Hi, I'd like you to take on a new tool. We survey old subsea flowlines for small operators, and the tools we can rent don't get round the elbows of 4 and 6 inch lines. So I want our own pipe inspection robot: a chain of short modules that goes through a line alone and comes back with a map of the pits in the wall. We'd build ten a year, all for our own jobs.

The bores are 102 and 154 mm, sometimes both in one run, and the elbows have a centreline radius of 1.5 diameters, so 152 mm in the small line. The 6 inch wall is 7.1 mm thick. I need the depth of pits down to 80 % of that, on tracks no more than 4 mm apart all round, with a reading at least every 5 mm along the pipe. Distance should count in steps of 1 mm or finer. The lines carry seawater or light oil at about 1 m/s and up to 100 bar, so IP68 throughout, and it has to run for 7 hours. If it jams, the pumps put at most 2 bar across it, and it has to come out in one piece. Our launcher takes 2.5 m, and two people load it by hand, so stay under 15 kg.

On deck we must be able to swap a damaged section with hand tools, and trapped gas mustn't hurt whoever opens it. Aim for 40,000 euros a tool in parts and shop time. Our shop turns and mills small batches and can have sheet cut. There is no money for moulds, and one fitter does all the assembly.

## Design

**What the line demands**

- Jammed in the large bore, the tool sees 0.2 MPa × π/4 × 154² ≈ 3,730 N. Every joint behind the cups may have to carry that.
- A pit of 80 % is 5.7 mm deep, so a sensor must reach a radius of 77 + 5.7 = 82.7 mm, plus whatever the module sags.
- Tracks 4 mm apart on a 154 mm bore need at least 121 sensors.

**Decisions, from propulsion to tail**

1. **The flow does the pushing.** A motor working against only 100 N of drag at 1 m/s for 7 hours uses 700 Wh, and the battery I can fit holds 38 Wh. Two drive cups on the battery module tow the rest. A one-piece cup needs a mould, so each cup is two 210 mm layers of 6 mm polyurethane sheet, turned half a petal so that each closes the other's slots. Slotted 200 mm discs of the same sheet carry the other modules.

2. **Pits are felt.** At an assumed 300 euros each, 144 ultrasonic probes would cost 43,200 euros, more than the whole tool. A sprung needle costs a few small pieces. A potentiometer on each pivot would need 144 shaft seals. Instead, a magnet turns with each feeler, and a Hall sensor reads it through 1 mm of non-magnetic 316. The pivot runs wet and the sensor is potted.

3. **Twelve crowns carry twelve feelers each.** That gives 144 tracks, π × 154 / 144 = 3.4 mm apart.
   - All in one ring, the pivots would have 2π × 24 / 144 = 1.05 mm each, and a holder is 7 mm wide.
   - Sixteen a crown would leave webs of 0.3 mm between the slots; twelve leave 2.7 mm.
   - Six a crown would add 12 × 120 mm = 1.44 m, too much for the launcher.
   - Each crown is turned 2.5° from the one ahead. The angle is set in a jig as the hose is crimped.

4. **Feeler reach.** The pivot lies 24 mm off the axis, the feeler is 72 mm long, and it opens to 68°. Its tip reaches 24 + 72 sin 68° = 90.8 mm, which is 13.8 mm past the large bore: 5.7 for the pit and 8 for sag. At 70 mm long and with a sag of 7, the top feelers would reach only 4.9 mm deep. On the small wall it lies at 22°, clear of its stop at 10°. I estimate 1.2 to 1.6 N at the tip.

5. **The spine is hydraulic hose.** Universal joints at every module would add four pins and two blocks a span and leave the leads outside. One length of aramid-braided 12 × 21 mm hose bends in any plane, carries the tow and covers the leads.
   - Its braid holds 84 MPa × 113 mm² = 9.5 kN at burst pressure, 2.5 times the jam load.
   - Modules sit 120 mm apart, so the small elbow asks 2 asin(60/152) ≈ 47° of a span. Bent evenly, the free 63 mm give 47° at a radius of 77 mm and 50° at 72; the hose allows 70. So nothing is clamped round them: a 9 mm steel collar would leave 54 mm to bend, to a radius of about 66 mm.
   - The tail's hose has 80 mm free. Its disc sits 152 mm behind the last module's, which may ask 60° of that span, at a radius of 76 mm. With 63 mm free it would be asked 53°, and bend to about 68 mm.
   - A 1.2 mm hole in each stem floods the hose behind it, so the line can't crush it. The first hose floods through its fork.

6. **Housings get steel couplings.** Battery and capsule are long and stiff, and in an elbow they can stand nearly 90° to each other. A hose at 72 mm radius would need about 113 mm free for that. A 48 mm link with a universal joint at each end swings 52° at each joint, against the 50° needed. The 6 mm pins are hardened 420. A jam bends them with 1,865 N × 5.0 mm / 21.2 mm³ = 440 MPa; they yield at 725.

7. **Pressure housings.** Both are 316 tubes. The worst section is the battery tube's seal bore, 48 over 44 mm: 2 × 10 MPa × 24² / (24² − 22²) = 125 MPa. Each cap has two O-rings with backup rings. They leave their bore after 6 turns while the thread holds for 9, so gas escapes before the cap is free. The battery housing also has a relief valve.

8. **Distance comes from a trailing wheel.** A toothed 32 mm wheel rolls 100.5 mm a turn, and 256 counts make steps of 0.39 mm. Its arm lies at 27° on the large wall and 2° on the small one.

9. **Power and data.** Three lithium cells give 10.8 V and 3.5 Ah. At 3 W that is 12.6 hours, less what cold and the drain take. At 330 readings a second, 1 m/s gives one every 3 mm. Seven hours fill 1.8 GB of the 2 GB memory. Two 1.4 mm leads, each a twisted pair, run from module to module.

**Made for ten a year, without moulds**

- Stems, hose tails, nuts, caps and ferrules: 316, turned, with flats, forks and holes milled or drilled afterwards.
- Crowns: 6061-T6, turned and milled. The sensing modules make up most of the mass, and aluminium has a third of steel's density.
- Holders: milled brass, which doesn't disturb the magnet. Needles are cut spring wire, soldered in; a one-piece feeler would be long, thin milling, 1,440 times a year.
- Coupling blocks: phosphor bronze, milled, serving as plain bearings.
- Petal discs: die-cut, at 140 a year. Drive layers and the tail disc are laser-cut.
- Hubs and bumper: turned polyurethane.

**Bought**

Hose, cell pack, pressure feedthroughs, relief valve, sealed connectors, magnets, encoder, flanged bearings, O-rings, dowel pins, E-clips and screws.

**Leads that must bend and stretch**

- Inside each hose the leads form a double helix of three turns, or four in the tail's longer hose. They are at least 45 % longer than the free length, so they take no pull when the hose stretches.
- At the couplings they cross in slack loops, with a sealed plug and socket tied under each link. Mating the front one starts the tool.

**Order of assembly**

1. Solder the needles, bond the magnets, and lay twelve feelers into each crown. The retaining ring pinches all twelve pins in one groove.
2. Crimp a hose on its stem. Thread on crown and the next clamp nut, then crimp the hose tail in the jig.
3. Fit connector and board, plug in the leads, slide on the hub and pot it under vacuum.
4. Close both housings, clamp cups and discs, and pin the couplings.
5. Join the modules from front to tail, then screw on the tail plate with its odometer.
6. Calibrate the feelers in ring gauges.

**On deck**

A clamp nut, turned with a pin spanner, parts the spine and frees a disc or a whole module. Three screws let a crown slide back along the hose and free its feelers.

**Check against the brief**

- Bores of 102 and 154 mm: to be tested. The largest rigid diameter is 82 mm, but a disc's six petal tips add up to 440 mm against a small-bore circumference of 320 mm, so they must curl or overlap. Their drag must be worked out against the 1,630 N that 2 bar gives there; if it is higher, the petals must be narrower.
- Elbow: to be tested. The couplings give 52° against 50°. The hoses bend to a radius of 77 mm, and to 76 at the tail, where 70 is allowed. On the outside of the small elbow, feelers and the odometer arm reach their stops and tilt their module; feelers of 72 mm get there a little sooner than 70 would. Shut tips stand 36.5 mm off the axis, where the wall is √(203² − 100²) − 152 = 25 mm off. The hose bends with that tilt are still to be calculated; if they fall under 70 mm, the stops and the arm's hinge must move inward.
- Pits to 80 %: met on reach, up to a sag of 8 mm. I estimate 2 to 7; at 7 the top feelers reach 24 + 72 sin 68° − 84 = 6.8 mm deep, against 5.7.
- Tracks within 4 mm: met while the spine lies centred and untwisted, with 3.4 mm. At the top, when a module sags by 7, it is 3.7, and the key pin's play adds 84 × 0.05 / 10.3 = 0.4 a span, or up to 4.5 over the eleven spans between the first crown's tracks and the last's: missed, until the key holes fit without play. Twist in service is to be tested. Each crown logs its own roll, so twist is known but not corrected; 0.5° in all from first crown to last can open even centred tracks to 4 mm, and more would take extra crowns.
- Reading every 5 mm: met at 1 m/s, with 3 mm. But 1 m/s in the large bore becomes 2.3 in a small one on the same run, and 6.9 mm: missed. That takes 460 readings a second and 2.5 GB, or a slower flow, which I must ask of you.
- Distance steps: met, 0.39 mm.
- 100 bar, IP68: to be tested. The tubes see 125 MPa, and 316 yields at 205; the potting must be free of voids.
- Seawater and light oil: not shown. Aluminium on 316 and the 420 pins need a corrosion check, hoses and seals one for swelling.
- 7 hours: not shown. Rated capacity gives 12.6 hours, but cold cells at 0.28 A give less; their discharge curve must show 1.95 Ah, or they must be larger.
- Jam load: to be tested. The crimped fittings need a pull test, and I estimate that a hose stretches 10 to 39 % under that load.
- Launcher: met, 2.22 m with the arm flat.
- Under 15 kg: estimated at about 12.3 kg, to be weighed.
- Swap on deck: met, with one exception to stock for. The last module's lead is wired for the odometer and its hose is longer, so it has its own spare.
- Trapped gas: met by the order in which seals and threads let go.
- 40,000 euros: not costed; parts and hours must be priced before release. Sheet-cut cups, repeated modules, simple feelers and bought hose serve it.
- Odometer on the small wall: only 2 mm of travel is left before its stop. If the tail sags further onto the wheel, the wheel carries it.

design.py (build123d, millimetres) builds the pieces and their assembly, and ends with product, the parts list, where each made piece names the folder of its shop programs. Its other words: bodies: what moves as one, the first standing still; joins: how the copies of a body hold; joints: a tree, each at 0 in the pose drawn; stops: copies that meet at the end of a range; springs: their two ends; cables: drawn only; order: each copy with the way it comes from, and how far; show: about six seconds of the product at work; yearly: how many are made in a year; spec: the ratings, loads, sizes and flows of such a product; drives: what moves each axis. Part 1 of 2:

FILE: design.py
"""Feeler snake pig: a pipeline inspection tool on a soft spine, pushed by the flow.

Nose to tail: battery module between two drive cups, coupling, electronics capsule, coupling,
twelve sensing modules with twelve feelers each, and the tail with its odometer.
In every link z runs along the pipe toward the tail, and x points up as the tool lies.
"""
from math import acos, asin, atan2, copysign, cos, degrees, hypot, radians, sin

from build123d import *


# ---- Holes, threads and fits
M2_CLEAR, M3_CLEAR, M4_CLEAR, M3_SINK, M3_HEAD, M2_DEEP, M3_DEEP = 2.2, 3.4, 4.5, 6.8, 6, 6, 7  # ISO 273, fine for M2 and medium for M3 and M4, and the seats for ISO 10642 and 4762
FINE = 1  # pitch of the fine threads
RUNNING, GLUED = 0.03, 0.1  # play of a reamed pivot and of a glued seat
CLIP_D, CLIP_T, CLIP_MOUTH, CLIP_ROOT, CLIP_GROOVE, CLIP_LAND, CLIP_PLAY = 9, 0.7, 3.3, 4, 0.8, 1.2, 0.15  # DIN 6799 4 and its groove

# ---- Discs
DISC_D, CUP_D, DISC_T = 200, 210, 6
DISC_HOLE, NIP = 30, 0.7  # centre hole, which passes a fork with its lead and plug, and how far each disc is squeezed
PETALS, PETAL_ANGLE, PETAL_CORNER = 6, 42, 1.5
ROOT_AT, ROOT_R = 31.5, 3
WASHER_D, WASHER_BOSS, NUT_BOSS = 48, 30, 36
SPANNER_AT, SPANNER_HOLE = 21, 3  # for a pin spanner

# ---- Spine; a span is one hose, whose aramid braid carries the tow
HOSE_D, HOSE_BORE, FREE_HOSE, TAIL_HOSE = 21, 12, 63, 80  # nothing stiffens a free length; the tail's is longer, as its disc lies farther back
FERRULE_D = 22
BARB_L, BARB_ROOT, BARB_CREST, BARB_TEETH, BARB_PITCH, CRIMP = 18, 12, 12.8, 5, 3.5, 0.6  # insert for hose of 12 bore
LOCK_D, LOCK_T, LOCK_ROOT, LOCK_GROOVE, LOCK_PLAY = 15, 1.4, 12.6, 1.6, 0.1  # the ferrule's lip closes behind this shoulder
LEAD_D, BUS_HOLE, VENT_HOLE = 1.4, 6, 1.2  # a lead, its way along the spine, and the hole that floods a hose so that the line can't crush it
BUS_D, BUS_NOSE, BUS_FLANGE, BUS_FLANGE_T, BUS_SOCKET, CONTACT_D, CONTACT_L = 8, 6, 17, 1.5, 8, 5, 3  # the sealed plug and socket between modules

# ---- Sensing module; z = 0 in the middle of its disc
SHOULDER_Z, HUB_Z, RING_Z, CROWN_Z, PARTING_Z, CROWN_END = -6, DISC_T / 2, 21, 24, 28, 45
HOSE_TIP = -12  # where the ferrule ahead begins
STEM_D, STEM_FLAT, STEM_FRONT, GLAND, GLAND_RELIEF, TAIL_D, TAIL_T = 34, 15.5, -2, 26, 2, 25, 4  # the clamp nut holds the hose tail's flange in the stem
KEY_AT, KEY_L, KEY_OUT, KEY_DEEP = 10.3, 8, 3.7, 5  # the pin that clocks a module on the hose tail ahead
CAVITY_D, PORT_W, PORT_L, PORT_FLOOR = 15, 5, 8, 5  # the leads' way to the board
DAM_D, DAM_L, DAM_DEEP, DAM_OVER, DAM_HOLE = 8, 3, 3.7, 1, 1.3  # the seal that keeps the resin in; its seat has room for what is squeezed out lengthwise
HUB_D, HUB_EDGE = 55, 1
HUB_WALL, HUB_ROOM, HUB_MOUTH, FILL_HOLE, FILL_AT = 3, 50, 51.6, 5, 21
BOARD_Z, BOARD_T, BOARD_D, BOARD_HOLE, RECESS_Z = 20.5, 1.2, 51.4, 35, 23
FLOW_HOLE, FLOW_AT, FLOW_ANGLES = 1.5, 23.5, (80, 140, 200, 260, 350)  # resin and air pass the board here and round the stem
SENSOR_AT, SENSOR_ANGLE, SOCKET_AT, SOCKET_ANGLE, SOCKET_H = 22.9, 7, 21, 30, 4.3  # a sensor lies in its magnet's plane
SENSOR_H, SENSOR_ROOM, SOCKET_ROOM, CHIPS_AT, CHIP_ROOM, CHIP_H = 1.12, (3.8, 6), (5, 10), 21.4, 5.8, 1.9  # SOT-23, JST SH, and the other parts
CROWN_D, CROWN_TIP_D, CROWN_TAPER = 62, 48, 10
CROWN_BORE, CROWN_MOUTH, SCREW_Z, SCREW_L = 22.3, 24, 38, 20  # the crown slides back over the ferrule
FEELERS, SLOT_W, SLOT_FLOOR, SLOT_CORNER = 12, 7.2, 16.5, 2.5
SCREW_AT, SCREW_ANGLES, DOWEL_ANGLE, DOWEL_L, DOWEL_HOLE, DOWEL_DEEP = 14, (45, 165, 285), 105, 12, 2.1, 4
STAGGER = 2.5  # a jig holds each hose tail's key hole so far from the key ahead while it is crimped: 144 evenly spaced tracks

# ---- Feeler; x along it from the pivot, z along its pin
PIVOT_R, PIVOT_Z = 24, PARTING_Z + 1
PIN_D, PIN_L, GROOVE_W, GROOVE_DEEP = 2, 12, 2.02, 1.98  # the ring pinches the pins in their groove
# The tips span 182 to 73. In a 6 inch line they reach 13.8 past the bore: a pit of 80 % of the wall, 5.7, and 8 of sag.
FEELER_L, FEELER_OPEN, FEELER_SHUT = 72, 68, 10
HOLDER_L, HOLDER_ROOT, HOLDER_W, SHANK_W, SHANK_H = 32, 14, 7, 5, 4.6
HEEL_R, HEEL_LUG, CHEEK_T, ARBOR_D, LEDGE_AT, LEDGE_ANGLE = 4.8, 2.2, 2.3, 6.2, 5.6, 45
# A bar magnet in the heel sweeps past its sensor, 4 away: the field rises all the way from -13 to 11 mT, by 0.35 a mm of tip
# at a 4 inch wall and 0.57 at a 6 inch wall, of which a neighbour adds 1 % at most.
MAGNET_L, MAGNET_T, MAGNET_AT, MAGNET_ANGLE = 4, 1.5, 2.8, 150
NEEDLE_D, NEEDLE_HOLE, NEEDLE_IN, NEEDLE_TIP = 1.5, 1.55, 7, 0.4
WIRE, COIL_R, COIL_TURNS, COIL_PITCH, COIL_START = 1, 4, 3, 1.06, 0.6
FOOT_L, LEG_L, PRELOAD = 11, 8, 10  # legs and preload of the feeler spring

# ---- Housings; a cap has z = 0 on the face that carries the disc, and +z outward
BATTERY_PITCH, CAPSULE_PITCH, CAPSULE_D = 112, 155, 38
BATTERY_D, BATTERY_BORE, CAPSULE_BORE = 48, 42, 32
CAP_FLANGE, NUT_T, NECK_PITCH = 3, 6, 1.5
# Both O-rings are out of their bore after 6 turns of a cap, and its thread holds for 9: trapped gas blows off first.
PLUG_L, SEAL_L, CORD, SEAL_GROOVE, SEAL_DEPTH, SEALS_AT, BACKUP_T = 19, 8.8, 1.5, 3.1, 1.2, (1, 4.9), 1
FEED_THREAD, FEED_L, FEED_DEEP, FEED_AF, FEED_HEAD, FEED_PINS, LEAD_HOLE, LEAD_END = 8, 7, 11, 12, 4, 2, 4, 13
WELL_D, WELL_DEPTH, VALVE_D, VALVE_L = 28, 14, 9, 7  # room in the battery's caps for the pack's lead and for the relief valve
NOSE_NECK, EYE_D, EYE_HOLE, EYE_Z, EYE_END = 26, 18, 10.5, 50, 11  # the eye takes a shackle with a 10 pin
BUMPER_D, BUMPER_TIP, BUMPER_L, BUMPER_ROOM, BUMPER_THREAD, BUMPER_HOLE = 46, 30, 22, 15, 12, 18.5
CELL_D, PACK_L, PAD_T, PAD_ROOM = 19.2, 52, 2.5, 2  # three sleeved A cells
PACK_SOCKET, PACK_PLUG, PACK_SOCKET_AT, PLUG_GRIP = (6, 7.5, 4.8), (6, 5.8, 3.5), -7, 0.04  # JST PH, which locks by friction
CARRIER_D, CARRIER_L, CARRIER_END, CARRIER_SEAT, CARRIER_HOLE, CARRIER_DEEP, CARRIER_SCREW = 31.5, 92, 6, -3, 15, 8, 8
CARRIER_TAP = 8
MAIN_L, MAIN_W, MAIN_T, MAIN_Z, MAIN_HOLES = 72, 26, 1.6, 54, (64, 18)
MAIN_IN, MAIN_OUT, MAIN_SOCKET_H = -31.5, 24, 3  # sockets along the main board

# ---- Couplings
FORK_D, FORK_GAP, EAR_R, THROAT, FORK_REACH = 20, 10, 6, 6.7, 24
CROSS_PIN, CROSS_OFFSET, BLOCK_W, BLOCK_END = 6, 8, 9.9, 6.5
WINDOW_W, WINDOW_L, WINDOW_AT, WINDOW_FLOOR = 5, 9, 13.2, 1  # the lead's way out of a fork
GROMMET_AT, GROMMET_T, GROMMET_OVER, GROMMET_HOLE = 7.5, 2, 0.2, 3
LINK_L = 48
INLINE_D, INLINE_L, TIE_W, TIE_T, TIE_HEAD = 10, 16, 4.6, 0.3, (1.8, 7)  # the lead's plug and socket, tied under a link
TOW_BODY = 20

# ---- Tail and odometer; the arm has x along it from its hinge, z along the hinge pin
PLATE_D, PLATE_T, PLATE_HOLE, PLATE_SCREW_AT, PLATE_SCREW_ANGLES, SCREW_SUNK = 82, 4, 15, 20, (80, 120, -120, -80), 1
PLATE_BEVEL, RIM_HOLE, RIM_HOLE_AT = (5, 2), 2.5, (34.5, 160)
PLATE_PILOT = 1
HINGE_R, HINGE_H, HINGE_PIN, LUG_T, LUG_R = 33, 12, 5, 4, 5
BASE_T, BASE_IN, BASE_OUT, BASE_SCREW = 4, 11, LUG_R, 4
ARM_L, ARM_W, ARM_T, ARM_BOSS, ARM_END, ARM_LUG, ARM_BLEND = 62, 20, 8, 7, 9.5, 4, 5.5
ARM_OPEN, ARM_SHUT = 50, 0
ARM_SLOT, ARM_BRIDGE, WINDOW_FROM, WINDOW_TO, ARM_WINDOW, WHEEL_SLOT, ARM_CORNER = 15.6, 10, 14, 29, 9, 10, 2.5
ARM_WIRE, ARM_COIL_R, ARM_TURNS, ARM_PITCH, ARM_LEG, ARM_PRELOAD, BUSH_D = 1.8, 6.5, 6, 1.86, 12, 25, 10
WHEEL_D, WHEEL_W, WHEEL_TEETH, WHEEL_NOTCH = 32, 8, 24, 2.4
AXLE_D, BEARING_D, BEARING_W, BEARING_FLANGE, BEARING_FLOAT = 4, 9, 4, 10.3, 0.05  # F684 bearings, bonded as they lie on the tightened axle
SPACER_D, AXLE_HEAD, AXLE_FLATS = 5.4, 8, 7
COVER_L, COVER_SCREW_AT = 9, 7.3
COVER_BORE, COVER_FLOOR, COVER_PORT, ENCODER_D, ENCODER_T, SENSE_MAGNET = 10.6, 1, 3.2, 8, 3, (3, 1)  # an RM08 encoder, 1 from its magnet

CAPSULE_AT, HEADING = (275, 247, DISC_D / 2), -42
COUPLINGS = [(-2.5, 44, 16, 5), (0, -37, -47, 0)]  # pitch, yaw, yaw, pitch
# Bend of each hose, and its direction from up; no other hose may share the bend of the last, which is longer
HOSES = [(4, -78), (4, 61), (22, 98), (39, 93), (39, 91), (22, 73), (11, -107), (35, -91), (35, -91), (39, -89), (39, -83), (39, -99), (28, -25)]
DISC_ROLL = [46, 46, 11, 51, 34, 54, 59, 23, 12, 40, 30, 45, 18]
CUP_ROLL, CAPSULE_ROLL, NUT_ROLL, FIRST_CROWN, ODOMETER_ROLL = (56, 29), (53, 19), 130, 195, 172

# ---- Sizes that follow
MODULES = len(HOSES) - 1
FITTING_L = BARB_L + LOCK_T + LOCK_GROOVE
FLANGE_Z = HOSE_TIP + FITTING_L
PLUG_Z = FLANGE_Z + TAIL_T
FLOOR_Z = HUB_Z + HUB_WALL
DAM_Z = RECESS_Z - DAM_L
PORT_Z = (PLUG_Z + BUS_FLANGE_T + DAM_Z) / 2
TOW_L = TOW_BODY + FITTING_L
TAIL_TIP = SHOULDER_Z - FITTING_L
TAIL_PLUG_Z = HUB_Z + PLATE_PILOT - BUS_FLANGE_T
CUP_T = 2 * DISC_T
BATTERY_L = BATTERY_PITCH - CUP_T - 2 * CAP_FLANGE
CAPSULE_L = CAPSULE_PITCH - DISC_T - 2 * CAP_FLANGE
CAP_END = -CAP_FLANGE - PLUG_L
PLATE_Z = DISC_T / 2 + PLATE_T
BRACKET_W = ARM_W + 0.2 + 2 * LUG_T
BEARING_SEAT = BEARING_D + RUNNING
BEARING_Z = ARM_W / 2 + BEARING_FLOAT + 1 - BEARING_W
SPACER_L = BEARING_Z - WHEEL_W / 2
HEAD_Z = BEARING_Z + BEARING_W
FEELER_ANGLES = [k * 360 / FEELERS for k in range(FEELERS)]
EAR_TIP = CROSS_OFFSET - EAR_R
SWING = int(10 * degrees(asin(THROAT / hypot(FORK_D / 2, EAR_TIP)) + atan2(EAR_TIP, FORK_D / 2))) / 10  # an ear meets the other fork's throat
SPAN_BEND, TAIL_BEND = 50, 60  # radii of 72 and 76; a bend of 1.5 diameters in a 4 inch line asks 47 of a span, 60 of the tail's, and 50 of a coupling
FREE_L = {bend: TAIL_HOSE if bend == HOSES[-1][0] else FREE_HOSE for bend, _ in HOSES}


def polar(r, angle, centre=(0, 0)):
    return centre[0] + r * cos(radians(angle)), centre[1] + r * sin(radians(angle))


def touching(point, r, side, centre=(0, 0)):
    """The angle on a circle at which a tangent from the point touches it."""
    x, y = point[0] - centre[0], point[1] - centre[1]
    return degrees(atan2(y, x) + side * acos(r / hypot(x, y)))


def corners(profile):
    """A profile of (diameter, z) or (diameter, z, chamfer) as plain (radius, z) corners."""
    plain, out = [Vector(p[0] / 2, p[1]) for p in profile], []
    for k, (given, here) in enumerate(zip(profile, plain)):
        near = (plain[k - 1], plain[(k + 1) % len(plain)])
        out += [here + (n - here).normalized() * given[2] for n in near] if len(given) > 2 else [here]
    return [(p.X, p.Y) for p in out]


def half_section(profile):
    """The face that is revolved about z."""
    return Face(Wire.make_polygon([(r, 0, z) for r, z in corners(profile)]))


def fitting(tip, way):
    """A hose insert from the mouth of its bore backward: teeth, the shoulder that stops the hose, and the groove for the ferrule's lip."""
    tooth = [(BARB_CREST, -1.1), (BARB_CREST, -0.8), (BARB_ROOT, -0.3), (BARB_ROOT, 0)]
    teeth = [(d, z + (k + 1) * BARB_PITCH) for k in range(BARB_TEETH) for d, z in tooth][:-1]
    lock = [(BARB_ROOT, BARB_L), (LOCK_D, BARB_L), (LOCK_D, BARB_L + LOCK_T), (LOCK_ROOT, BARB_L + LOCK_T), (LOCK_ROOT, FITTING_L)]
    return [(BUS_HOLE, tip, 0.5), (HOSE_BORE - 0.4, tip), *[(d, tip + way * z) for d, z in teeth + lock]]


def socket_bore(face):
    """From the face that a bus plug meets, forward to the shoulder of its socket."""
    shoulder = face - BUS_NOSE - BUS_SOCKET
    return [(BUS_D + GLUED, face, 0.5), (BUS_D + GLUED, shoulder), (BUS_HOLE, shoulder)]


# ================================================================ Discs
def petal_outline(diameter):
    edge = 180 / PETALS - PETAL_ANGLE / 2
    tip, root = polar(diameter / 2, edge), (ROOT_AT, 0)
    foot = polar(ROOT_R, touching(tip, ROOT_R, 1, root), root)
    beyond = (tip[0] + (tip[0] - foot[0]) / 10, tip[1] + (tip[1] - foot[1]) / 10)
    with BuildSketch() as slot:
        with BuildLine():
            Polyline(foot, beyond, (beyond[0], -beyond[1]), (foot[0], -foot[1]))
            ThreePointArc((foot[0], -foot[1]), (ROOT_AT - ROOT_R, 0), foot)
        make_face()
    with BuildSketch() as outline:
        Circle(diameter / 2)
        with PolarLocations(0, PETALS, start_angle=180 / PETALS):
            add(slot.sketch, mode=Mode.SUBTRACT)
        fillet([v for v in outline.vertices() if abs(hypot(v.X, v.Y) - diameter / 2) < 0.01 and abs(v.Y) > 0.01], PETAL_CORNER)
        Circle(DISC_HOLE / 2, mode=Mode.SUBTRACT)
    return outline.sketch


def make_petal_disc():
    with BuildPart() as disc:
        extrude(petal_outline(DISC_D), DISC_T / 2, both=True)
    return disc.part


def make_drive_layer():
    """Two of these, half a petal apart, close each other's slots and make one drive cup."""
    with BuildPart() as layer:
        extrude(petal_outline(CUP_D), DISC_T / 2, both=True)
    return layer.part


def make_tail_disc():
    with BuildPart() as disc:
        extrude(petal_outline(DISC_D), DISC_T / 2, both=True)
        with Locations(*[polar(PLATE_SCREW_AT, a + ODOMETER_ROLL - DISC_ROLL[-1]) for a in PLATE_SCREW_ANGLES]):
            Hole(M4_CLEAR / 2)
    return disc.part


# ================================================================ Sensing module
GLAND_END = FLANGE_Z + 1.5 * FINE
STEM = [(GLAND, STEM_FRONT, 0.3), (DISC_HOLE - 0.1, STEM_FRONT, 0.5), (DISC_HOLE - 0.1, FLOOR_Z), (STEM_D, FLOOR_Z, 0.5), (STEM_D, RECESS_Z, 0.3),
        (CROWN_BORE - 0.05, RECESS_Z), (CROWN_BORE - 0.05, CROWN_END - FITTING_L, 0.3), *fitting(CROWN_END, -1)[::-1],
        (BUS_HOLE, DAM_Z + DAM_DEEP), (DAM_D, DAM_Z + DAM_DEEP), (DAM_D, DAM_Z, 0.6), (CAVITY_D, DAM_Z), (CAVITY_D, PLUG_Z + BUS_FLANGE_T),
        (BUS_FLANGE + GLUED, PLUG_Z + BUS_FLANGE_T), (BUS_FLANGE + GLUED, PLUG_Z), (TAIL_D, PLUG_Z), (TAIL_D, GLAND_END), (GLAND, GLAND_END)]  # M26 x 1
CROWN_SCREWS, DOWEL_AT = [polar(SCREW_AT, a) for a in SCREW_ANGLES], polar(SCREW_AT, DOWEL_ANGLE)
VENT_Z = CROWN_END - FITTING_L + LOCK_GROOVE / 2


def bus_port():
    with BuildSketch(Plane.YZ.offset(PORT_FLOOR)) as port:
        with Locations((0, PORT_Z)):
            SlotOverall(PORT_L, PORT_W)
    return port.sketch


def make_stem():
    """Carries disc, hub and crown: a socket for the hose ahead, and an insert for the hose behind."""
    with BuildPart() as stem:
        revolve(half_section(STEM), Axis.Z)
        with Locations((STEM_FLAT, 0, FLOOR_Z)):  # keys the board
            Box(STEM_D, STEM_D, RECESS_Z - FLOOR_Z, align=(Align.MIN, Align.CENTER, Align.MIN), mode=Mode.SUBTRACT)
        extrude(bus_port(), STEM_D, mode=Mode.SUBTRACT)
        with Locations(*[(x, y, RECESS_Z) for x, y in CROWN_SCREWS]):
            Hole(3 / 2, M3_DEEP)  # M3
        with Locations((*DOWEL_AT, RECESS_Z)):
            Hole(DOWEL_HOLE / 2, DOWEL_DEEP)
        with Locations(Pos(-KEY_AT, 0, PLUG_Z) * Rot(X=180)):
            Hole(PIN_D / 2, KEY_DEEP)  # H7
        with Locations(Pos(Z=VENT_Z) * Rot(Y=90)):
            Cylinder(VENT_HOLE / 2, LOCK_D, align=(Align.CENTER, Align.CENTER, Align.MIN), mode=Mode.SUBTRACT)
    return stem.part


HOSE_TAIL = [*fitting(HOSE_TIP, 1), (TAIL_D - 0.05, FLANGE_Z, 0.3), (TAIL_D - 0.05, PLUG_Z, 0.5), *socket_bore(PLUG_Z)]


def make_hose_tail():
    """Ends a span, and holds its bus socket; its key hole clocks the module behind."""
    with BuildPart() as tail:
        revolve(half_section(HOSE_TAIL), Axis.Z)
        with Locations((-KEY_AT, 0, PLUG_Z)):
            Hole(DOWEL_HOLE / 2, TAIL_T)
    return tail.part


def feeler_slots():
    with BuildSketch() as slots:
        with PolarLocations(SLOT_FLOOR + CROWN_D / 4, FEELERS):
            RectangleRounded(CROWN_D / 2, SLOT_W, SLOT_CORNER)
    return slots.sketch


def pin_groove():
    """One groove holds all twelve pivot pins."""
    with BuildSketch() as groove:
        RegularPolygon(PIVOT_R + GROOVE_W / 2, FEELERS, major_radius=False, rotation=180 / FEELERS)
        RegularPolygon(PIVOT_R - GROOVE_W / 2, FEELERS, major_radius=False, rotation=180 / FEELERS, mode=Mode.SUBTRACT)
    return groove.sketch


CROWN = [(HUB_D, CROWN_Z, 0.4), (CROWN_D, CROWN_Z, 0.8), (CROWN_D, CROWN_END - CROWN_TAPER), (CROWN_TIP_D, CROWN_END),
         (CROWN_MOUTH, CROWN_END, 0.5), (CROWN_MOUTH, SCREW_Z), (CROWN_BORE, SCREW_Z), (CROWN_BORE, PARTING_Z, 0.5), (HUB_D, PARTING_Z)]


def make_crown():
    """With its three screws out it slides back along the hose, and frees every pin, spring and holder."""
    with BuildPart() as crown:
        revolve(half_section(CROWN), Axis.Z)
        extrude(Pos(Z=CROWN_Z) * feeler_slots(), CROWN_END - CROWN_Z, mode=Mode.SUBTRACT)
        extrude(Pos(Z=PARTING_Z) * pin_groove(), GROOVE_DEEP, mode=Mode.SUBTRACT)
        with Locations(*[(x, y, CROWN_END) for x, y in CROWN_SCREWS]):
            CounterBoreHole(M3_CLEAR / 2, M3_HEAD / 2, CROWN_END - SCREW_Z)
        with Locations(Pos(*DOWEL_AT, PARTING_Z) * Rot(X=180)):
            Hole(DOWEL_HOLE / 2, DOWEL_DEEP)
    return crown.part


RING = [(HUB_MOUTH, RING_Z), (HUB_D - 0.06, RING_Z, 0.3), (HUB_D - 0.06, PARTING_Z, 0.4), (CROWN_BORE, PARTING_Z, 0.4), (CROWN_BORE, RECESS_Z, 0.3),
        (HUB_ROOM, RECESS_Z), (HUB_ROOM, BOARD_Z + BOARD_T), (HUB_MOUTH, BOARD_Z + BOARD_T)]


def make_retaining_ring():
    """Closes the pin groove, stops the feelers, and is the thin non-magnetic wall before the sensors."""
    with BuildPart() as ring:
        revolve(half_section(RING), Axis.Z)
        extrude(Pos(Z=CROWN_Z) * feeler_slots(), PARTING_Z - CROWN_Z, mode=Mode.SUBTRACT)
        with Locations(*CROWN_SCREWS):
            Hole(M3_CLEAR / 2, 2 * PARTING_Z)
        with Locations(DOWEL_AT):
            Hole(PIN_D / 2, 2 * PARTING_Z)  # H7
    return ring.part


HUB = [(DISC_HOLE, HUB_Z, 0.4), (HUB_D, HUB_Z, 0.5), (HUB_D, RING_Z, HUB_EDGE), (HUB_MOUTH, RING_Z), (HUB_MOUTH, BOARD_Z), (HUB_ROOM, BOARD_Z),
       (HUB_ROOM, FLOOR_Z), (DISC_HOLE, FLOOR_Z, 0.4)]


def make_hub():
    with BuildPart() as hub:
        revolve(half_section(HUB), Axis.Z)
        with PolarLocations(FILL_AT, 2, start_angle=90):  # resin goes in at one, air out at the other
            Hole(FILL_HOLE / 2, 2 * RING_Z)
    return hub.part


def make_crown_board():
    with BuildPart() as board:
        with BuildSketch() as hole:
            Circle(BOARD_HOLE / 2)
            with Locations((STEM_FLAT + 0.1, 0)):
                Rectangle(BOARD_HOLE, BOARD_HOLE, align=(Align.MIN, Align.CENTER), mode=Mode.SUBTRACT)
        with BuildSketch() as outline:
            Circle(BOARD_D / 2)
            add(hole.sketch, mode=Mode.SUBTRACT)
            with Locations(*[polar(FLOW_AT, a) for a in FLOW_ANGLES]):
                Circle(FLOW_HOLE / 2, mode=Mode.SUBTRACT)
        extrude(outline.sketch, BOARD_T)
    return board.part


def make_potting():
    """Poured under vacuum, fill holes up: it fills both sides of the board, the port, and the stem from bus plug to wire seal."""
    with BuildPart() as resin:
        revolve(half_section([(STEM_D, FLOOR_Z), (HUB_ROOM, FLOOR_Z), (HUB_ROOM, RECESS_Z), (STEM_D, RECESS_Z)]), Axis.Z)
        with Locations((STEM_FLAT, 0, FLOOR_Z)):
            Box(STEM_D / 2 - STEM_FLAT, STEM_D / 2, RECESS_Z - FLOOR_Z, align=(Align.MIN, Align.CENTER, Align.MIN))
        extrude(bus_port(), STEM_FLAT - PORT_FLOOR)
        with Locations((0, 0, PORT_Z)):
            Cylinder(CAVITY_D / 2, 2 * (DAM_Z - PORT_Z))
        add(Pos(Z=BOARD_Z) * make_crown_board(), mode=Mode.SUBTRACT)
        with BuildSketch(Plane.XY.offset(BOARD_Z + BOARD_T)):
            with PolarLocations(SENSOR_AT - 0.1, FEELERS, start_angle=SENSOR_ANGLE * 0.6):
                Rectangle(*SENSOR_ROOM)
        extrude(amount=SENSOR_H + 0.1, mode=Mode.SUBTRACT)
        with BuildSketch(Plane.XY.offset(BOARD_Z)):
            Circle(CHIPS_AT + CHIP_ROOM / 2)
            Circle(CHIPS_AT - CHIP_ROOM / 2, mode=Mode.SUBTRACT)
        extrude(amount=-CHIP_H, mode=Mode.SUBTRACT)
        with Locations(*[Rot(Z=side * SOCKET_ANGLE) * Pos(SOCKET_AT, 0, BOARD_Z) for side in (-1, 1)]):
            Box(*SOCKET_ROOM, SOCKET_H + 0.1, align=(Align.CENTER, Align.CENTER, Align.MAX), mode=Mode.SUBTRACT)
    return resin.part


GLAND_START = NIP - HUB_Z + GLAND_RELIEF
CLAMP_NUT = [(CROWN_BORE, SHOULDER_Z, 0.3), (WASHER_BOSS, SHOULDER_Z, 0.4), (WASHER_BOSS, SHOULDER_Z + 1), (WASHER_D, SHOULDER_Z + 1, 0.5), (WASHER_D, NIP - HUB_Z, 0.5),
             (GLAND - 1.4, NIP - HUB_Z), (GLAND - 1.4, GLAND_START), (GLAND, GLAND_START), (GLAND, FLANGE_Z, 0.6), (CROWN_BORE, FLANGE_Z)]


def make_clamp_nut():
    """Washer and gland nut in one, M26 x 1: it squeezes the disc until its end clamps the hose tail. Undone, it parts the spine."""
    with BuildPart() as nut:
        revolve(half_section(CLAMP_NUT), Axis.Z)
        with PolarLocations(SPANNER_AT, 2):
            Hole(SPANNER_HOLE / 2)
    return nut.part


def ferrule_profile(d, bore, lip):
    shoulder, end = BARB_L + LOCK_T, FITTING_L - LOCK_PLAY
    return [(bore, 0, 0.4), (d, 0), (d, end), (lip, end), (lip, shoulder), (bore, shoulder)]


FERRULE = ferrule_profile(FERRULE_D, HOSE_D - 2 * CRIMP, LOCK_ROOT + 2 * LOCK_PLAY)


def make_ferrule():
    """The fitting holds as much as the hose does at its burst pressure, 9.5 kN: 2.5 times the tow of a stalled tool."""
    with BuildPart() as ferrule:
        revolve(half_section(FERRULE), Axis.Z)
    return ferrule.part


def make_hose(bend):
    """A straight length of hose as it lies: over one insert, bent toward +x, and over the next insert."""
    with BuildPart() as hose:
        with BuildSketch() as wall:
            Circle(HOSE_D / 2)
            Circle(HOSE_BORE / 2, mode=Mode.SUBTRACT)
        extrude(amount=-BARB_L)
        revolve(wall.face(), Axis((FREE_L[bend] / radians(bend), 0, 0), (0, 1, 0)), bend)
        extrude(along_bend(bend, 0) * wall.face(), BARB_L)
    return hose.part


# ================================================================ Feeler
def heel(stop, hub, lug, opened, shut):
    """The two corners of a lever's heel that meet a face `stop` ahead of its pivot, open and shut."""
    reach, lean = hypot(stop, lug), degrees(atan2(lug, stop))
    outer, inner = polar(reach, 180 - opened - lean), polar(reach, 180 - shut + lean)
    return outer, touching(outer, hub, 1), touching(inner, hub, -1) % 360, inner


def lever_root(stop, hub, lug, opened, shut, root, height):
    """The side view of a lever from its heel to x = root."""
    outer, first, last, inner = heel(stop, hub, lug, opened, shut)
    under = (root, -height / 2)
    start, end = touching(inner, hub, 1) % 360, touching(under, hub, -1) % 360
    with BuildSketch() as side:
        with BuildLine():
            Polyline(polar(hub, end), under, (root, height / 2), outer, polar(hub, first))
            ThreePointArc(polar(hub, first), polar(hub, (first + last) / 2), polar(hub, last))
            Polyline(polar(hub, last), inner, polar(hub, start))
            ThreePointArc(polar(hub, start), polar(hub, (start + end) / 2), polar(hub, end))
        make_face()
    return side.sketch


def holder_outline():
    with BuildSketch() as side:
        add(lever_root(PIVOT_Z - CROWN_Z, HEEL_R, HEEL_LUG, FEELER_OPEN, FEELER_SHUT, HOLDER_ROOT, SHANK_H))
        Rectangle(HOLDER_L, SHANK_H, align=(Align.MIN, Align.CENTER))
    return side.sketch


def spring_room():
    """All that lies under the ledge, less the spring's arbor."""
    with BuildSketch() as room:
        with Locations(Rot(Z=-LEDGE_ANGLE) * Pos(0, LEDGE_AT)):
            Rectangle(2 * HOLDER_ROOT, HOLDER_ROOT, align=(Align.CENTER, Align.MAX))
        Circle(ARBOR_D / 2, mode=Mode.SUBTRACT)
    return room.sketch


MAGNET_PLACE = Rot(Z=MAGNET_ANGLE) * Pos(MAGNET_AT, 0, HOLDER_W / 2 - MAGNET_T - GLUED) * Rot(Z=90)


def magnet_slot():
    """Sets the magnet's place and the line of its poles."""
    with BuildSketch(MAGNET_PLACE) as slot:
        SlotCenterToCenter(MAGNET_L, MAGNET_T + GLUED)
    return slot.sketch


def make_holder():
    with BuildPart() as holder:
        extrude(holder_outline(), HOLDER_W / 2, both=True)
        extrude(Pos(Z=-HOLDER_W / 2) * spring_room(), HOLDER_W - CHEEK_T, mode=Mode.SUBTRACT)
        with Locations(*[(HOLDER_ROOT, 0, side * (SHANK_W + HOLDER_W) / 2) for side in (-1, 1)]):  # the shank is narrower
            Box(HOLDER_L, HOLDER_ROOT, HOLDER_W, align=(Align.MIN, Align.CENTER, Align.CENTER), mode=Mode.SUBTRACT)
        Hole((PIN_D + RUNNING) / 2)
        extrude(magnet_slot(), HOLDER_W, mode=Mode.SUBTRACT)
        with Locations(Plane.YZ.offset(HOLDER_L)):
            Hole(NEEDLE_HOLE / 2, NEEDLE_IN)
    return holder.part


NEEDLE_L = FEELER_L - HOLDER_L + NEEDLE_IN


def make_needle():
    with BuildPart() as needle:
        Cylinder(NEEDLE_D / 2, NEEDLE_L, align=(Align.CENTER, Align.CENTER, Align.MIN))
        chamfer(needle.edges().filter_by(GeomType.CIRCLE), NEEDLE_TIP)
    return needle.part


def make_feeler_magnet():
    with BuildPart() as magnet:
        Box(MAGNET_L, MAGNET_T, MAGNET_T, align=(Align.CENTER, Align.CENTER, Align.MIN))
    return magnet.part


def leg_lean(offset, leg, wall):
    """How far a tangent leg leans from a wall at that distance from the coil's centre, to touch it with its tip."""
    return degrees(asin(wall / hypot(offset, leg)) - atan2(offset, leg))


# Directions of the spring's legs, from the pipe's axis outward: the foot stands on the slot's floor, the leg lies under the ledge.
FOOT_WAY = -leg_lean(COIL_R + WIRE / 2, FOOT_L, PIVOT_R - SLOT_FLOOR)
LEG_WAY = FEELER_OPEN - LEDGE_ANGLE + leg_lean(COIL_R + WIRE / 2, LEG_L, LEDGE_AT)
FEELER_SPRING = dict(wire=WIRE, r=COIL_R, pitch=COIL_PITCH, top=COIL_START, foot=FOOT_L, foot_way=FOOT_WAY, leg=LEG_L, wound=360 * COIL_TURNS + 180 + FOOT_WAY - LEG_WAY)


def spring_points(wire, r, pitch, top, foot, foot_way, leg, wound):
    """Tip and root of the foot, then root and tip of the leg; the coil between them winds clockwise down z."""
    first, last, low = foot_way - 90, foot_way - 90 - wound, top - pitch * wound / 360
    return [(*polar(foot, foot_way, polar(r, first)), top), (*polar(r, first), top), (*polar(r, last), low), (*polar(leg, last - 90, polar(r, last)), low)]


def torsion_spring(size):
    foot_tip, foot_root, leg_root, leg_tip = map(Vector, spring_points(**size))
    half = size["wire"] / 2
    with BuildPart() as spring:
        with BuildSketch(Plane.XY.offset(leg_root.Z - half - 0.01)):
            Circle(size["r"] + half + 0.01)
            Circle(size["r"] - half - 0.01, mode=Mode.SUBTRACT)
        extrude(amount=foot_root.Z - leg_root.Z + 2 * half + 0.02)
        for root, tip in ((foot_root, foot_tip), (leg_root, leg_tip)):
            with BuildSketch(Plane(root, z_dir=tip - root)):
                Circle(half)
            extrude(amount=(tip - root).length)
    return spring.part


def make_feeler_spring():
    """Wound 10 degrees tighter than it is free when the feeler is open, 68 when it is shut: the tip presses on the wall with 1.2 to 1.6 N."""
    return torsion_spring(FEELER_SPRING)


# ================================================================ Housings
def tube_profile(d, bore, length):
    """Each end: lead-in, seal bore, then the cap's thread."""
    end = [(bore + 3, 0), (bore + 2, 1.2), (bore + 2, SEAL_L), (bore + 1, SEAL_L + 0.5), (bore + 1, PLUG_L + 1.5), (bore, PLUG_L + 1.5)]
    return [(d, 0), (d, length), *[(a, length - z) for a, z in end], *end[::-1]]


def make_capsule_tube():
    with BuildPart() as tube:
        revolve(half_section(tube_profile(CAPSULE_D, CAPSULE_BORE, CAPSULE_L)), Axis.Z)
    return tube.part


def make_battery_tube():
    with BuildPart() as tube:
        revolve(half_section(tube_profile(BATTERY_D, BATTERY_BORE, BATTERY_L)), Axis.Z)
    return tube.part


def cap_outside(bore, grip, neck):
    """Thread, two seal grooves, flange, disc seat and M30 x 1.5, for discs `grip` thick."""
    seal, floor, z = bore + 1.95, bore + 2 - 2 * SEAL_DEPTH, -CAP_FLANGE
    grooves = [p for at in SEALS_AT[::-1] for p in ((seal, z - at - SEAL_GROOVE), (floor, z - at - SEAL_GROOVE), (floor, z - at), (seal, z - at))]
    return [(bore + 1, CAP_END, 0.7), (bore + 1, z - SEAL_L - 2), (bore - 0.6, z - SEAL_L - 2), (bore - 0.6, z - SEAL_L), (seal, z - SEAL_L, 0.3), *grooves,
            (seal, z), (WASHER_D, z, 0.5), (WASHER_D, 0, 0.5), (DISC_HOLE, 0), (DISC_HOLE, grip - 3.5), (DISC_HOLE - 2.2, grip - 3.5),
            (DISC_HOLE - 2.2, grip - 0.5), (DISC_HOLE, grip - 0.5), (DISC_HOLE, neck, 0.9)]


def cap_inside(hole, end, well):
    """A hole along the axis from z = end, then M8 x 1 for a feedthrough or valve, and the well."""
    floor = CAP_END + well
    room = [(WELL_D, floor), (WELL_D, CAP_END, 0.5)] if well else []
    return [(0, end), (hole, end), (hole, floor + FEED_DEEP), (FEED_THREAD, floor + FEED_DEEP), (FEED_THREAD, floor), *room]


def fork_cap_profile(bore, grip, well):
    tip = grip + FORK_REACH + EAR_R
    return [*cap_outside(bore, grip, grip + NUT_T), (FORK_D, grip + NUT_T), (FORK_D, tip), (0, tip), *cap_inside(LEAD_HOLE, grip + LEAD_END, well)]


def fork_waste():
    """What is cut from a round end to leave two ears; the pin lies along y, and the ears point to +z."""
    with BuildPart() as waste:
        with BuildSketch(Plane.XZ):
            with Locations((0, -THROAT)):
                Rectangle(2 * FORK_D, FORK_D, align=(Align.CENTER, Align.MIN))
                Rectangle(2 * EAR_R, THROAT, align=(Align.CENTER, Align.MIN), mode=Mode.SUBTRACT)
            Circle(EAR_R, mode=Mode.SUBTRACT)
            Circle(CROSS_PIN / 2)
        extrude(amount=FORK_D, both=True)
        with Locations((0, 0, -THROAT)):
            Box(2 * FORK_D, FORK_GAP, FORK_D, align=(Align.CENTER, Align.CENTER, Align.MIN))
    return waste.part


def lead_window(z):
    with BuildSketch(Plane.XZ.offset(WINDOW_FLOOR)) as window:
        with Locations((0, z)):
            SlotOverall(WINDOW_L, WINDOW_W, rotation=90)
    return window.sketch


def make_grommet():
    """Keeps the leads off the edge of a fork's window."""
    with BuildPart() as grommet:
        with BuildSketch():
            SlotOverall(WINDOW_L + GROMMET_OVER, WINDOW_W + GROMMET_OVER, rotation=90)
            Circle(GROMMET_HOLE / 2, mode=Mode.SUBTRACT)
        extrude(amount=GROMMET_T)
    return grommet.part


def make_capsule_cap():
    pin = DISC_T + FORK_REACH
    with BuildPart() as cap:
        revolve(half_section(fork_cap_profile(CAPSULE_BORE, DISC_T, 0)), Axis.Z)
        add(Pos(Z=pin) * fork_waste(), mode=Mode.SUBTRACT)
        extrude(lead_window(pin - WINDOW_AT), FORK_D, mode=Mode.SUBTRACT)
        with Locations(*[Pos(x, y, CAP_END) * Rot(X=180) for x, y in CARRIER_SCREWS]):
            Hole(3 / 2, CARRIER_TAP)  # M3
    return cap.part


def make_battery_cap():
    pin = CUP_T + FORK_REACH
    with BuildPart() as cap:
        revolve(half_section(fork_cap_profile(BATTERY_BORE, CUP_T, WELL_DEPTH)), Axis.Z)
        add(Pos(Z=pin) * fork_waste(), mode=Mode.SUBTRACT)
        extrude(lead_window(pin - WINDOW_AT), FORK_D, mode=Mode.SUBTRACT)
    return cap.part


NOSE_CAP = [*cap_outside(BATTERY_BORE, CUP_T, NOSE_NECK), (EYE_D, NOSE_NECK), (EYE_D, EYE_Z + EYE_END, 3), (0, EYE_Z + EYE_END),
            *cap_inside(FEED_THREAD - FINE, EYE_Z - 2, WELL_DEPTH)]


def make_nose_cap():
    """The tool is pulled into and out of a trap by its eye, into which the relief valve blows. No lead ends here, so unscrewing it twists none."""
    with BuildPart() as cap:
        revolve(half_section(NOSE_CAP), Axis.Z)
        with Locations(Pos(Z=EYE_Z) * Rot(X=90)):
            Hole(EYE_HOLE / 2)
    return cap.part


CAP_NUT = [(DISC_HOLE, 0, 0.3), (WASHER_D, 0, 0.5), (WASHER_D, 2.5, 0.5), (NUT_BOSS, 2.5), (NUT_BOSS, NUT_T, 0.8), (DISC_HOLE, NUT_T, 0.3)]


def make_cap_nut():
    with BuildPart() as nut:
        revolve(half_section(CAP_NUT), Axis.Z)
        with PolarLocations(SPANNER_AT, 2):
            Hole(SPANNER_HOLE / 2)
    return nut.part


BUMPER = [(DISC_HOLE, 0, 0.5), (BUMPER_D, 0, 1), (BUMPER_D, BUMPER_L / 3), (BUMPER_TIP, BUMPER_L, 3), (BUMPER_HOLE, BUMPER_L), (BUMPER_HOLE, BUMPER_ROOM),
          (DISC_HOLE - NECK_PITCH, BUMPER_ROOM), (DISC_HOLE - NECK_PITCH, BUMPER_THREAD), (DISC_HOLE, BUMPER_THREAD)]


def make_bumper():
    """Screws on the nose cap, behind its eye."""
    with BuildPart() as bumper:
        revolve(half_section(BUMPER), Axis.Z)
    return bumper.part


def make_pad():
    with BuildPart() as pad:
        with BuildSketch():
            Circle(BATTERY_BORE / 2 - 1)
            Circle(WELL_D / 2 - 2, mode=Mode.SUBTRACT)
        extrude(amount=PAD_T)
    return pad.part


CARRIER = [(CARRIER_HOLE, 0), (CARRIER_D, 0, 0.5), (CARRIER_D, CARRIER_L), (0, CARRIER_L), (0, CARRIER_DEEP), (CARRIER_HOLE, CARRIER_DEEP)]
CARRIER_SCREWS = [(CARRIER_SCREW, side * CARRIER_SCREW) for side in (-1, 1)]


def make_carrier():
    with BuildPart() as carrier:
        revolve(half_section(CARRIER), Axis.Z)
        with Locations((CARRIER_SEAT, 0, CARRIER_END)):
            Box(CAPSULE_BORE, CAPSULE_BORE, CARRIER_L, align=(Align.MIN, Align.CENTER, Align.MIN), mode=Mode.SUBTRACT)
        with Locations(*CARRIER_SCREWS):
            Hole(M3_CLEAR / 2, CARRIER_END)
        with Locations(MAIN_PLACE):
            with GridLocations(*MAIN_HOLES, 2, 2):
                Hole(2 / 2, M2_DEEP)  # M2
    return carrier.part


MAIN_PLACE = Plane((CARRIER_SEAT, 0, MAIN_Z), x_dir=(0, 0, 1), z_dir=(1, 0, 0)).location


def make_main_board():
    with BuildPart() as board:
        with BuildSketch():
            Rectangle(MAIN_L, MAIN_W)
            with GridLocations(*MAIN_HOLES, 2, 2):
                Circle(M2_CLEAR / 2, mode=Mode.SUBTRACT)
        extrude(amount=MAIN_T)
    return board.part


# ================================================================ Couplings
LINK = [(0, -EAR_R), (FORK_D, -EAR_R), (FORK_D, LINK_L + EAR_R), (0, LINK_L + EAR_R)]


def make_link():
    with BuildPart() as link:
        revolve(half_section(LINK), Axis.Z)
        with Locations(Rot(Y=180), Pos(Z=LINK_L)):
            add(fork_waste(), mode=Mode.SUBTRACT)
    return link.part


def block_side():
    """The end is round about its pin, so that a side load meets the fork's ears at their roots."""
    with BuildSketch(Plane.XZ) as side:
        Circle(BLOCK_END)
        Rectangle(2 * BLOCK_END, CROSS_OFFSET + BLOCK_END, align=(Align.CENTER, Align.MIN))
        Rectangle(BLOCK_W, 2 * FORK_D, mode=Mode.INTERSECT)
    return side.sketch


def make_block():
    """The cross of a universal joint, and its plain bearing."""
    with BuildPart() as block:
        extrude(block_side(), BLOCK_W / 2, both=True)
        extrude(Pos(Z=CROSS_OFFSET) * Rot(Z=90) * Rot(X=180) * block_side(), BLOCK_W / 2, both=True, mode=Mode.INTERSECT)
        with Locations(Rot(X=90), Pos(Z=CROSS_OFFSET) * Rot(Y=90)):
            Hole(CROSS_PIN / 2)
    return block.part


def pin_profile(d, span):
    """A pin that passes through so much, with a groove for an E-clip at each end."""
    z = span / 2 + CLIP_PLAY
    end = [(d, z), (CLIP_ROOT, z), (CLIP_ROOT, z + CLIP_GROOVE), (d, z + CLIP_GROOVE), (d, z + CLIP_GROOVE + CLIP_LAND, 0.3), (0, z + CLIP_GROOVE + CLIP_LAND)]
    return [*[(a, -z, *chamfered) for a, z, *chamfered in end[::-1]], *end]


def make_cross_pin():
    """The tow of a stalled tool bends it with 440 MPa; it yields at 725."""
    with BuildPart() as pin:
        revolve(half_section(pin_profile(CROSS_PIN - RUNNING, FORK_D)), Axis.Z)
    return pin.part


TOW_FORK = [(0, -EAR_R), (FORK_D, -EAR_R), (FORK_D, TOW_BODY, 0.5), *fitting(TOW_L, -1)[::-1], (BUS_HOLE, WINDOW_AT - 2), (0, WINDOW_AT - 2)]


def make_tow_fork():
    with BuildPart() as fork:
        revolve(half_section(TOW_FORK), Axis.Z)
        add(Rot(Y=180) * fork_waste(), mode=Mode.SUBTRACT)
        extrude(lead_window(WINDOW_AT), FORK_D, mode=Mode.SUBTRACT)
    return fork.part


# ================================================================ Tail and odometer
PLATE_SCREWS = [polar(PLATE_SCREW_AT, a) for a in PLATE_SCREW_ANGLES]
TAIL_STEM = [*fitting(TAIL_TIP, 1), (WASHER_D, SHOULDER_Z, 0.5), (WASHER_D, NIP - HUB_Z, 0.5), (DISC_HOLE - 0.1, NIP - HUB_Z), (DISC_HOLE - 0.1, HUB_Z + PLATE_PILOT, 0.3),
             (BUS_FLANGE + GLUED, HUB_Z + PLATE_PILOT), (BUS_FLANGE + GLUED, TAIL_PLUG_Z), *socket_bore(TAIL_PLUG_Z)]


def make_tail_stem():
    """Holds the last bus socket; the plate keeps the odometer's plug in it."""
    with BuildPart() as stem:
        revolve(half_section(TAIL_STEM), Axis.Z)
        with Locations(*PLATE_SCREWS):
            Hole(3 / 2)  # M3
    return stem.part


PLATE = [(PLATE_HOLE, HUB_Z + PLATE_PILOT), (DISC_HOLE, HUB_Z + PLATE_PILOT), (DISC_HOLE, HUB_Z, 0.3), (PLATE_D, HUB_Z, 0.5),
         (PLATE_D, PLATE_Z - PLATE_BEVEL[1]), (PLATE_D - 2 * PLATE_BEVEL[0], PLATE_Z), (PLATE_HOLE, PLATE_Z, 0.5)]
BASE_SCREWS = [(HINGE_R - BASE_SCREW, side * BASE_SCREW) for side in (-1, 1)]


def make_tail_plate():
    with BuildPart() as plate:
        revolve(half_section(PLATE), Axis.Z)
        with Locations(*[(x, y, PLATE_Z) for x, y in PLATE_SCREWS]):
            CounterSinkHole(M3_CLEAR / 2, M3_SINK / 2 + SCREW_SUNK, counter_sink_angle=90)
        with Locations(*[Pos(x, y, HUB_Z) * Rot(X=180) for x, y in BASE_SCREWS]):
            CounterSinkHole(M3_CLEAR / 2, M3_SINK / 2, counter_sink_angle=90)
        with Locations((*polar(*RIM_HOLE_AT), PLATE_Z)):
            Hole(RIM_HOLE / 2)
    return plate.part


def lug_outline():
    with BuildSketch() as lug:
        Circle(LUG_R)
        Rectangle(HINGE_H, 2 * LUG_R, align=(Align.MAX, Align.CENTER))
    return lug.sketch


def make_bracket():
    """x toward the tail, y outward, z along the hinge pin."""
    with BuildPart() as bracket:
        extrude(lug_outline(), BRACKET_W / 2, both=True)
        Box(2 * HINGE_H, 2 * HINGE_H, BRACKET_W - 2 * LUG_T, mode=Mode.SUBTRACT)
        with Locations((-HINGE_H, BASE_OUT, 0)):
            Box(BASE_T, BASE_IN + BASE_OUT, BRACKET_W, align=(Align.MIN, Align.MAX, Align.CENTER))
        Hole(HINGE_PIN / 2)
        with Locations(*[Pos(BASE_T - HINGE_H, x - HINGE_R, y) * Rot(Y=90) for x, y in BASE_SCREWS]):
            Hole(3 / 2, BASE_T)  # M3
    return bracket.part


def make_hinge_pin():
    with BuildPart() as pin:
        revolve(half_section(pin_profile(HINGE_PIN - RUNNING, BRACKET_W)), Axis.Z)
    return pin.part


def arm_outline():
    with BuildSketch() as side:
        add(lever_root(HINGE_H - BASE_T, ARM_BOSS, ARM_LUG, ARM_OPEN, ARM_SHUT, ARM_BRIDGE, ARM_T))
        Rectangle(ARM_L, ARM_T, align=(Align.MIN, Align.CENTER))
        with Locations((ARM_L, 0)):
            Circle(ARM_END)
        fillet([v for v in side.vertices() if v.X > ARM_L / 2 and abs(abs(v.Y) - ARM_T / 2) < 0.01], ARM_BLEND)
    return side.sketch


def arm_slots():
    """Seen along y: room for the spring, the window, and room for the wheel."""
    spans = [(-ARM_BRIDGE - ARM_CORNER, ARM_BRIDGE, ARM_SLOT), (WINDOW_FROM, WINDOW_TO, ARM_WINDOW), (ARM_L - WHEEL_D / 2 - 3, ARM_L + WHEEL_D / 2, WHEEL_SLOT)]
    with BuildSketch(Plane.XZ) as slots:
        for start, end, width in spans:
            with Locations(((start + end) / 2, 0)):
                RectangleRounded(end - start, width, ARM_CORNER)
    return slots.sketch


COVER_SCREWS = [(0, side * COVER_SCREW_AT) for side in (-1, 1)]

def make_arm():
    with BuildPart() as arm:
        extrude(arm_outline(), ARM_W / 2, both=True)
        extrude(arm_slots(), ARM_W, both=True, mode=Mode.SUBTRACT)
        Hole(HINGE_PIN / 2)
        with Locations((ARM_L, 0)):
            Hole(BEARING_SEAT / 2)
        with Locations(*[Pos(ARM_L + x, y, -ARM_W / 2) * Rot(X=180) for x, y in COVER_SCREWS]):
            Hole(2 / 2, ARM_W / 2)  # M2
    return arm.part


def leg_on_edge(point, offset, side):
    """The direction of a tangent leg that bears on an edge at that point."""
    return touching(point, offset, side) - side * 90


# The foot bears on the inner edge of the bracket's base, the leg on the inner edge of the arm's bridge.
ARM_FOOT_WAY = leg_on_edge((BASE_T - HINGE_H, -BASE_IN), ARM_COIL_R + ARM_WIRE / 2, -1)
ARM_LEG_WAY = ARM_OPEN + leg_on_edge((ARM_BRIDGE - 0.4, -ARM_T / 2), ARM_COIL_R + ARM_WIRE / 2, 1)
ARM_WOUND = 360 * ARM_TURNS + 180 + ARM_FOOT_WAY - ARM_LEG_WAY
ARM_SPRING = dict(wire=ARM_WIRE, r=ARM_COIL_R, pitch=ARM_PITCH, top=ARM_PITCH * ARM_WOUND / 720, foot=ARM_LEG + 1, foot_way=ARM_FOOT_WAY, leg=ARM_LEG - 2, wound=ARM_WOUND)


def make_arm_spring():
    """Wound 25 degrees tighter than it is free when the arm is out, 75 when it is in (970 MPa): the wheel presses on the wall with 6 to 8 N."""
    return torsion_spring(ARM_SPRING)


BUSH = [(HINGE_PIN + 0.1, 0.1 - ARM_SLOT / 2), (BUSH_D, 0.1 - ARM_SLOT / 2, 0.4), (BUSH_D, ARM_SLOT / 2 - 0.1, 0.4), (HINGE_PIN + 0.1, ARM_SLOT / 2 - 0.1)]


def make_spring_bush():
    with BuildPart() as bush:
        revolve(half_section(BUSH), Axis.Z)
    return bush.part


WHEEL = [(AXLE_D, -WHEEL_W / 2, 0.3), (WHEEL_D, -WHEEL_W / 2, 1.5), (WHEEL_D, WHEEL_W / 2, 1.5), (AXLE_D, WHEEL_W / 2, 0.3)]


def make_wheel():
    """Its hardened teeth bite through oil; 100.5 mm a turn."""
    with BuildPart() as wheel:
        revolve(half_section(WHEEL), Axis.Z)
        with PolarLocations(WHEEL_D / 2, WHEEL_TEETH):
            Hole(WHEEL_NOTCH / 2)
    return wheel.part


AXLE_NUT_Z = -HEAD_Z - SPACER_L
AXLE_TOP, AXLE_TIP, AXLE_RELIEF = HEAD_Z + 3, AXLE_NUT_Z - 6.5, (AXLE_NUT_Z + 1, AXLE_NUT_Z + 2.6)
AXLE = [(0, AXLE_TIP), (AXLE_D, AXLE_TIP, 0.5), (AXLE_D, AXLE_RELIEF[0]), (AXLE_D - 1.1, AXLE_RELIEF[0]), (AXLE_D - 1.1, AXLE_RELIEF[1]),  # M4 and its relief
        (AXLE_D - 0.01, AXLE_RELIEF[1]), (AXLE_D - 0.01, HEAD_Z), (SPACER_D, HEAD_Z), (SPACER_D, HEAD_Z + 0.5), (AXLE_HEAD, HEAD_Z + 0.5, 0.3), (AXLE_HEAD, AXLE_TOP),
        (SENSE_MAGNET[0] + GLUED, AXLE_TOP), (SENSE_MAGNET[0] + GLUED, AXLE_TOP - SENSE_MAGNET[1]), (0, AXLE_TOP - SENSE_MAGNET[1])]


def make_axle():
    with BuildPart() as axle:
        revolve(half_section(AXLE), Axis.Z)
        with PolarLocations(AXLE_FLATS / 2, 2):  # a spanner holds it against the nut
            Box(AXLE_HEAD, AXLE_HEAD, 2 * AXLE_TOP, align=(Align.MIN, Align.CENTER, Align.CENTER), mode=Mode.SUBTRACT)
    return axle.part


SPACER = [(AXLE_D + 0.1, 0), (SPACER_D + 0.4, 0), (SPACER_D + 0.4, SPACER_L), (AXLE_D + 0.1, SPACER_L)]


def make_spacer():
    with BuildPart() as spacer:
        revolve(half_section(SPACER), Axis.Z)
    return spacer.part


ENCODER_Z = COVER_L - COVER_FLOOR - ENCODER_T
COVER = [(COVER_BORE, 0), (2 * ARM_END, 0, 0.3), (2 * ARM_END, COVER_L, 0.5), (0, COVER_L), (0, COVER_L - COVER_FLOOR),
         (ENCODER_D + GLUED, COVER_L - COVER_FLOOR), (ENCODER_D + GLUED, ENCODER_Z), (COVER_BORE, ENCODER_Z)]


def make_encoder_cover():
    with BuildPart() as cover:
        revolve(half_section(COVER), Axis.Z)
        with Locations(*COVER_SCREWS):
            Hole(M2_CLEAR / 2, COVER_L)
        with Locations(Pos(-ARM_END, 0, ENCODER_Z + ENCODER_T / 2) * Rot(Y=-90)):  # the leads' way in
            Hole(COVER_PORT / 2, ARM_END - ENCODER_D / 2 + 1)
    return cover.part


# ================================================================ Bought parts
def make_dowel(d, length):
    with BuildPart() as pin:
        Cylinder(d / 2, length, align=(Align.CENTER, Align.CENTER, Align.MIN))
        chamfer(pin.edges().filter_by(GeomType.CIRCLE), d / 10)
    return pin.part


def make_countersunk_screw(length):
    """ISO 10642, M3."""
    with BuildPart() as screw:
        revolve(half_section([(0, 0), (6.72, 0), (3, -1.86), (3, -length, 0.3), (0, -length)]), Axis.Z)
        with BuildSketch():
            RegularPolygon(1, 6, major_radius=False)
        extrude(amount=-1.3, mode=Mode.SUBTRACT)
    return screw.part


def make_cap_screw(d, length):
    """ISO 4762."""
    head, key = {2: (3.8, 1.5), 3: (5.5, 2.5)}[d]
    with BuildPart() as screw:
        revolve(half_section([(0, d), (head, d, d / 10), (head, 0), (d, 0), (d, -length, 0.12 * d), (0, -length)]), Axis.Z)
        with BuildSketch(Plane.XY.offset(d)):
            RegularPolygon(key / 2, 6, major_radius=False)
        extrude(amount=-0.55 * d, mode=Mode.SUBTRACT)
    return screw.part


def make_axle_nut():
    """ISO 10511, M4, with its nylon ring."""
    with BuildPart() as nut:
        with BuildSketch():
            RegularPolygon(7 / 2, 6, major_radius=False)
        extrude(amount=3.2)
        revolve(half_section([(AXLE_D, 0), (7, 0), (8.2, 0.45), (8.2, 2.75), (7, 3.2), (AXLE_D, 3.2)]), Axis.Z, mode=Mode.INTERSECT)
        revolve(half_section([(AXLE_D, 3.2), (6.6, 3.2), (5.6, 5), (AXLE_D, 5)]), Axis.Z)
    return nut.part


def make_clip():
    with BuildPart() as clip:
        with BuildSketch():
            Circle(CLIP_D / 2)
            Circle(CLIP_ROOT / 2, mode=Mode.SUBTRACT)
            Rectangle(CLIP_D, CLIP_MOUTH, align=(Align.MIN, Align.CENTER), mode=Mode.SUBTRACT)
        extrude(amount=CLIP_T)
    return clip.part


def make_o_ring(bore):
    with BuildPart() as ring:
        Torus((bore + CORD) / 2, CORD / 2)
    return ring.part


def make_sleeve(d, bore, length):
    """Backup rings, and the inner ring of a bearing."""
    with BuildPart() as sleeve:
        Cylinder(d / 2, length, align=(Align.CENTER, Align.CENTER, Align.MIN))
        Hole(bore / 2)
    return sleeve.part


def make_puck(d, length):
    """The odometer's magnet and encoder."""
    with BuildPart() as puck:
        Cylinder(d / 2, length, align=(Align.CENTER, Align.CENTER, Align.MIN))
        chamfer(puck.edges().filter_by(GeomType.CIRCLE), 0.2)
    return puck.part


def make_bearing_outer():
    with BuildPart() as ring:
        revolve(half_section([(6.2, 0), (BEARING_D, 0, 0.2), (BEARING_D, BEARING_W - 1), (BEARING_FLANGE, BEARING_W - 1), (BEARING_FLANGE, BEARING_W), (6.2, BEARING_W)]), Axis.Z)
    return ring.part


def make_bulkhead(thread, length, across, head, nose, nose_l):
    """Feedthrough or relief valve: a thread toward -z, a hexagon with its own seal, and the contacts or the spring's case on top."""
    with BuildPart() as body:
        revolve(half_section([(0, -length), (thread, -length, 0.6), (thread, 0), (nose, head), (nose, head + nose_l, 0.5), (0, head + nose_l)]), Axis.Z)
        with BuildSketch():
            RegularPolygon(across / 2, 6, major_radius=False)
        extrude(amount=head)
    return body.part


def make_plug(body):
    """A sealed plug, whose contacts stand toward -z; body: its side, from the mating face backward."""
    with BuildPart() as plug:
        revolve(half_section([(0, -CONTACT_L), (CONTACT_D, -CONTACT_L, 0.4), (CONTACT_D, 0), *body, (0, body[-1][1])]), Axis.Z)
    return plug.part


def make_bus_plug():
    return make_plug([(BUS_D, 0, 0.4), (BUS_D, BUS_NOSE), (BUS_FLANGE, BUS_NOSE), (BUS_FLANGE, BUS_NOSE + BUS_FLANGE_T)])


def make_socket(d, length):
    """A sealed socket, with its mating face at z = 0."""
    with BuildPart() as socket:
        revolve(half_section([(0, -length), (d, -length, d / 10), (d, 0), (CONTACT_D, 0), (CONTACT_D, -CONTACT_L), (0, -CONTACT_L)]), Axis.Z)
    return socket.part


def make_wire_seal():
    with BuildPart() as seal:
        Cylinder((DAM_D + DAM_OVER) / 2, DAM_L, align=(Align.CENTER, Align.CENTER, Align.MIN))
        with PolarLocations((LEAD_D + 0.1) / 2, 2, start_angle=90):
            Hole(DAM_HOLE / 2)
    return seal.part


INLINE_AT = -(FORK_D + INLINE_D) / 2
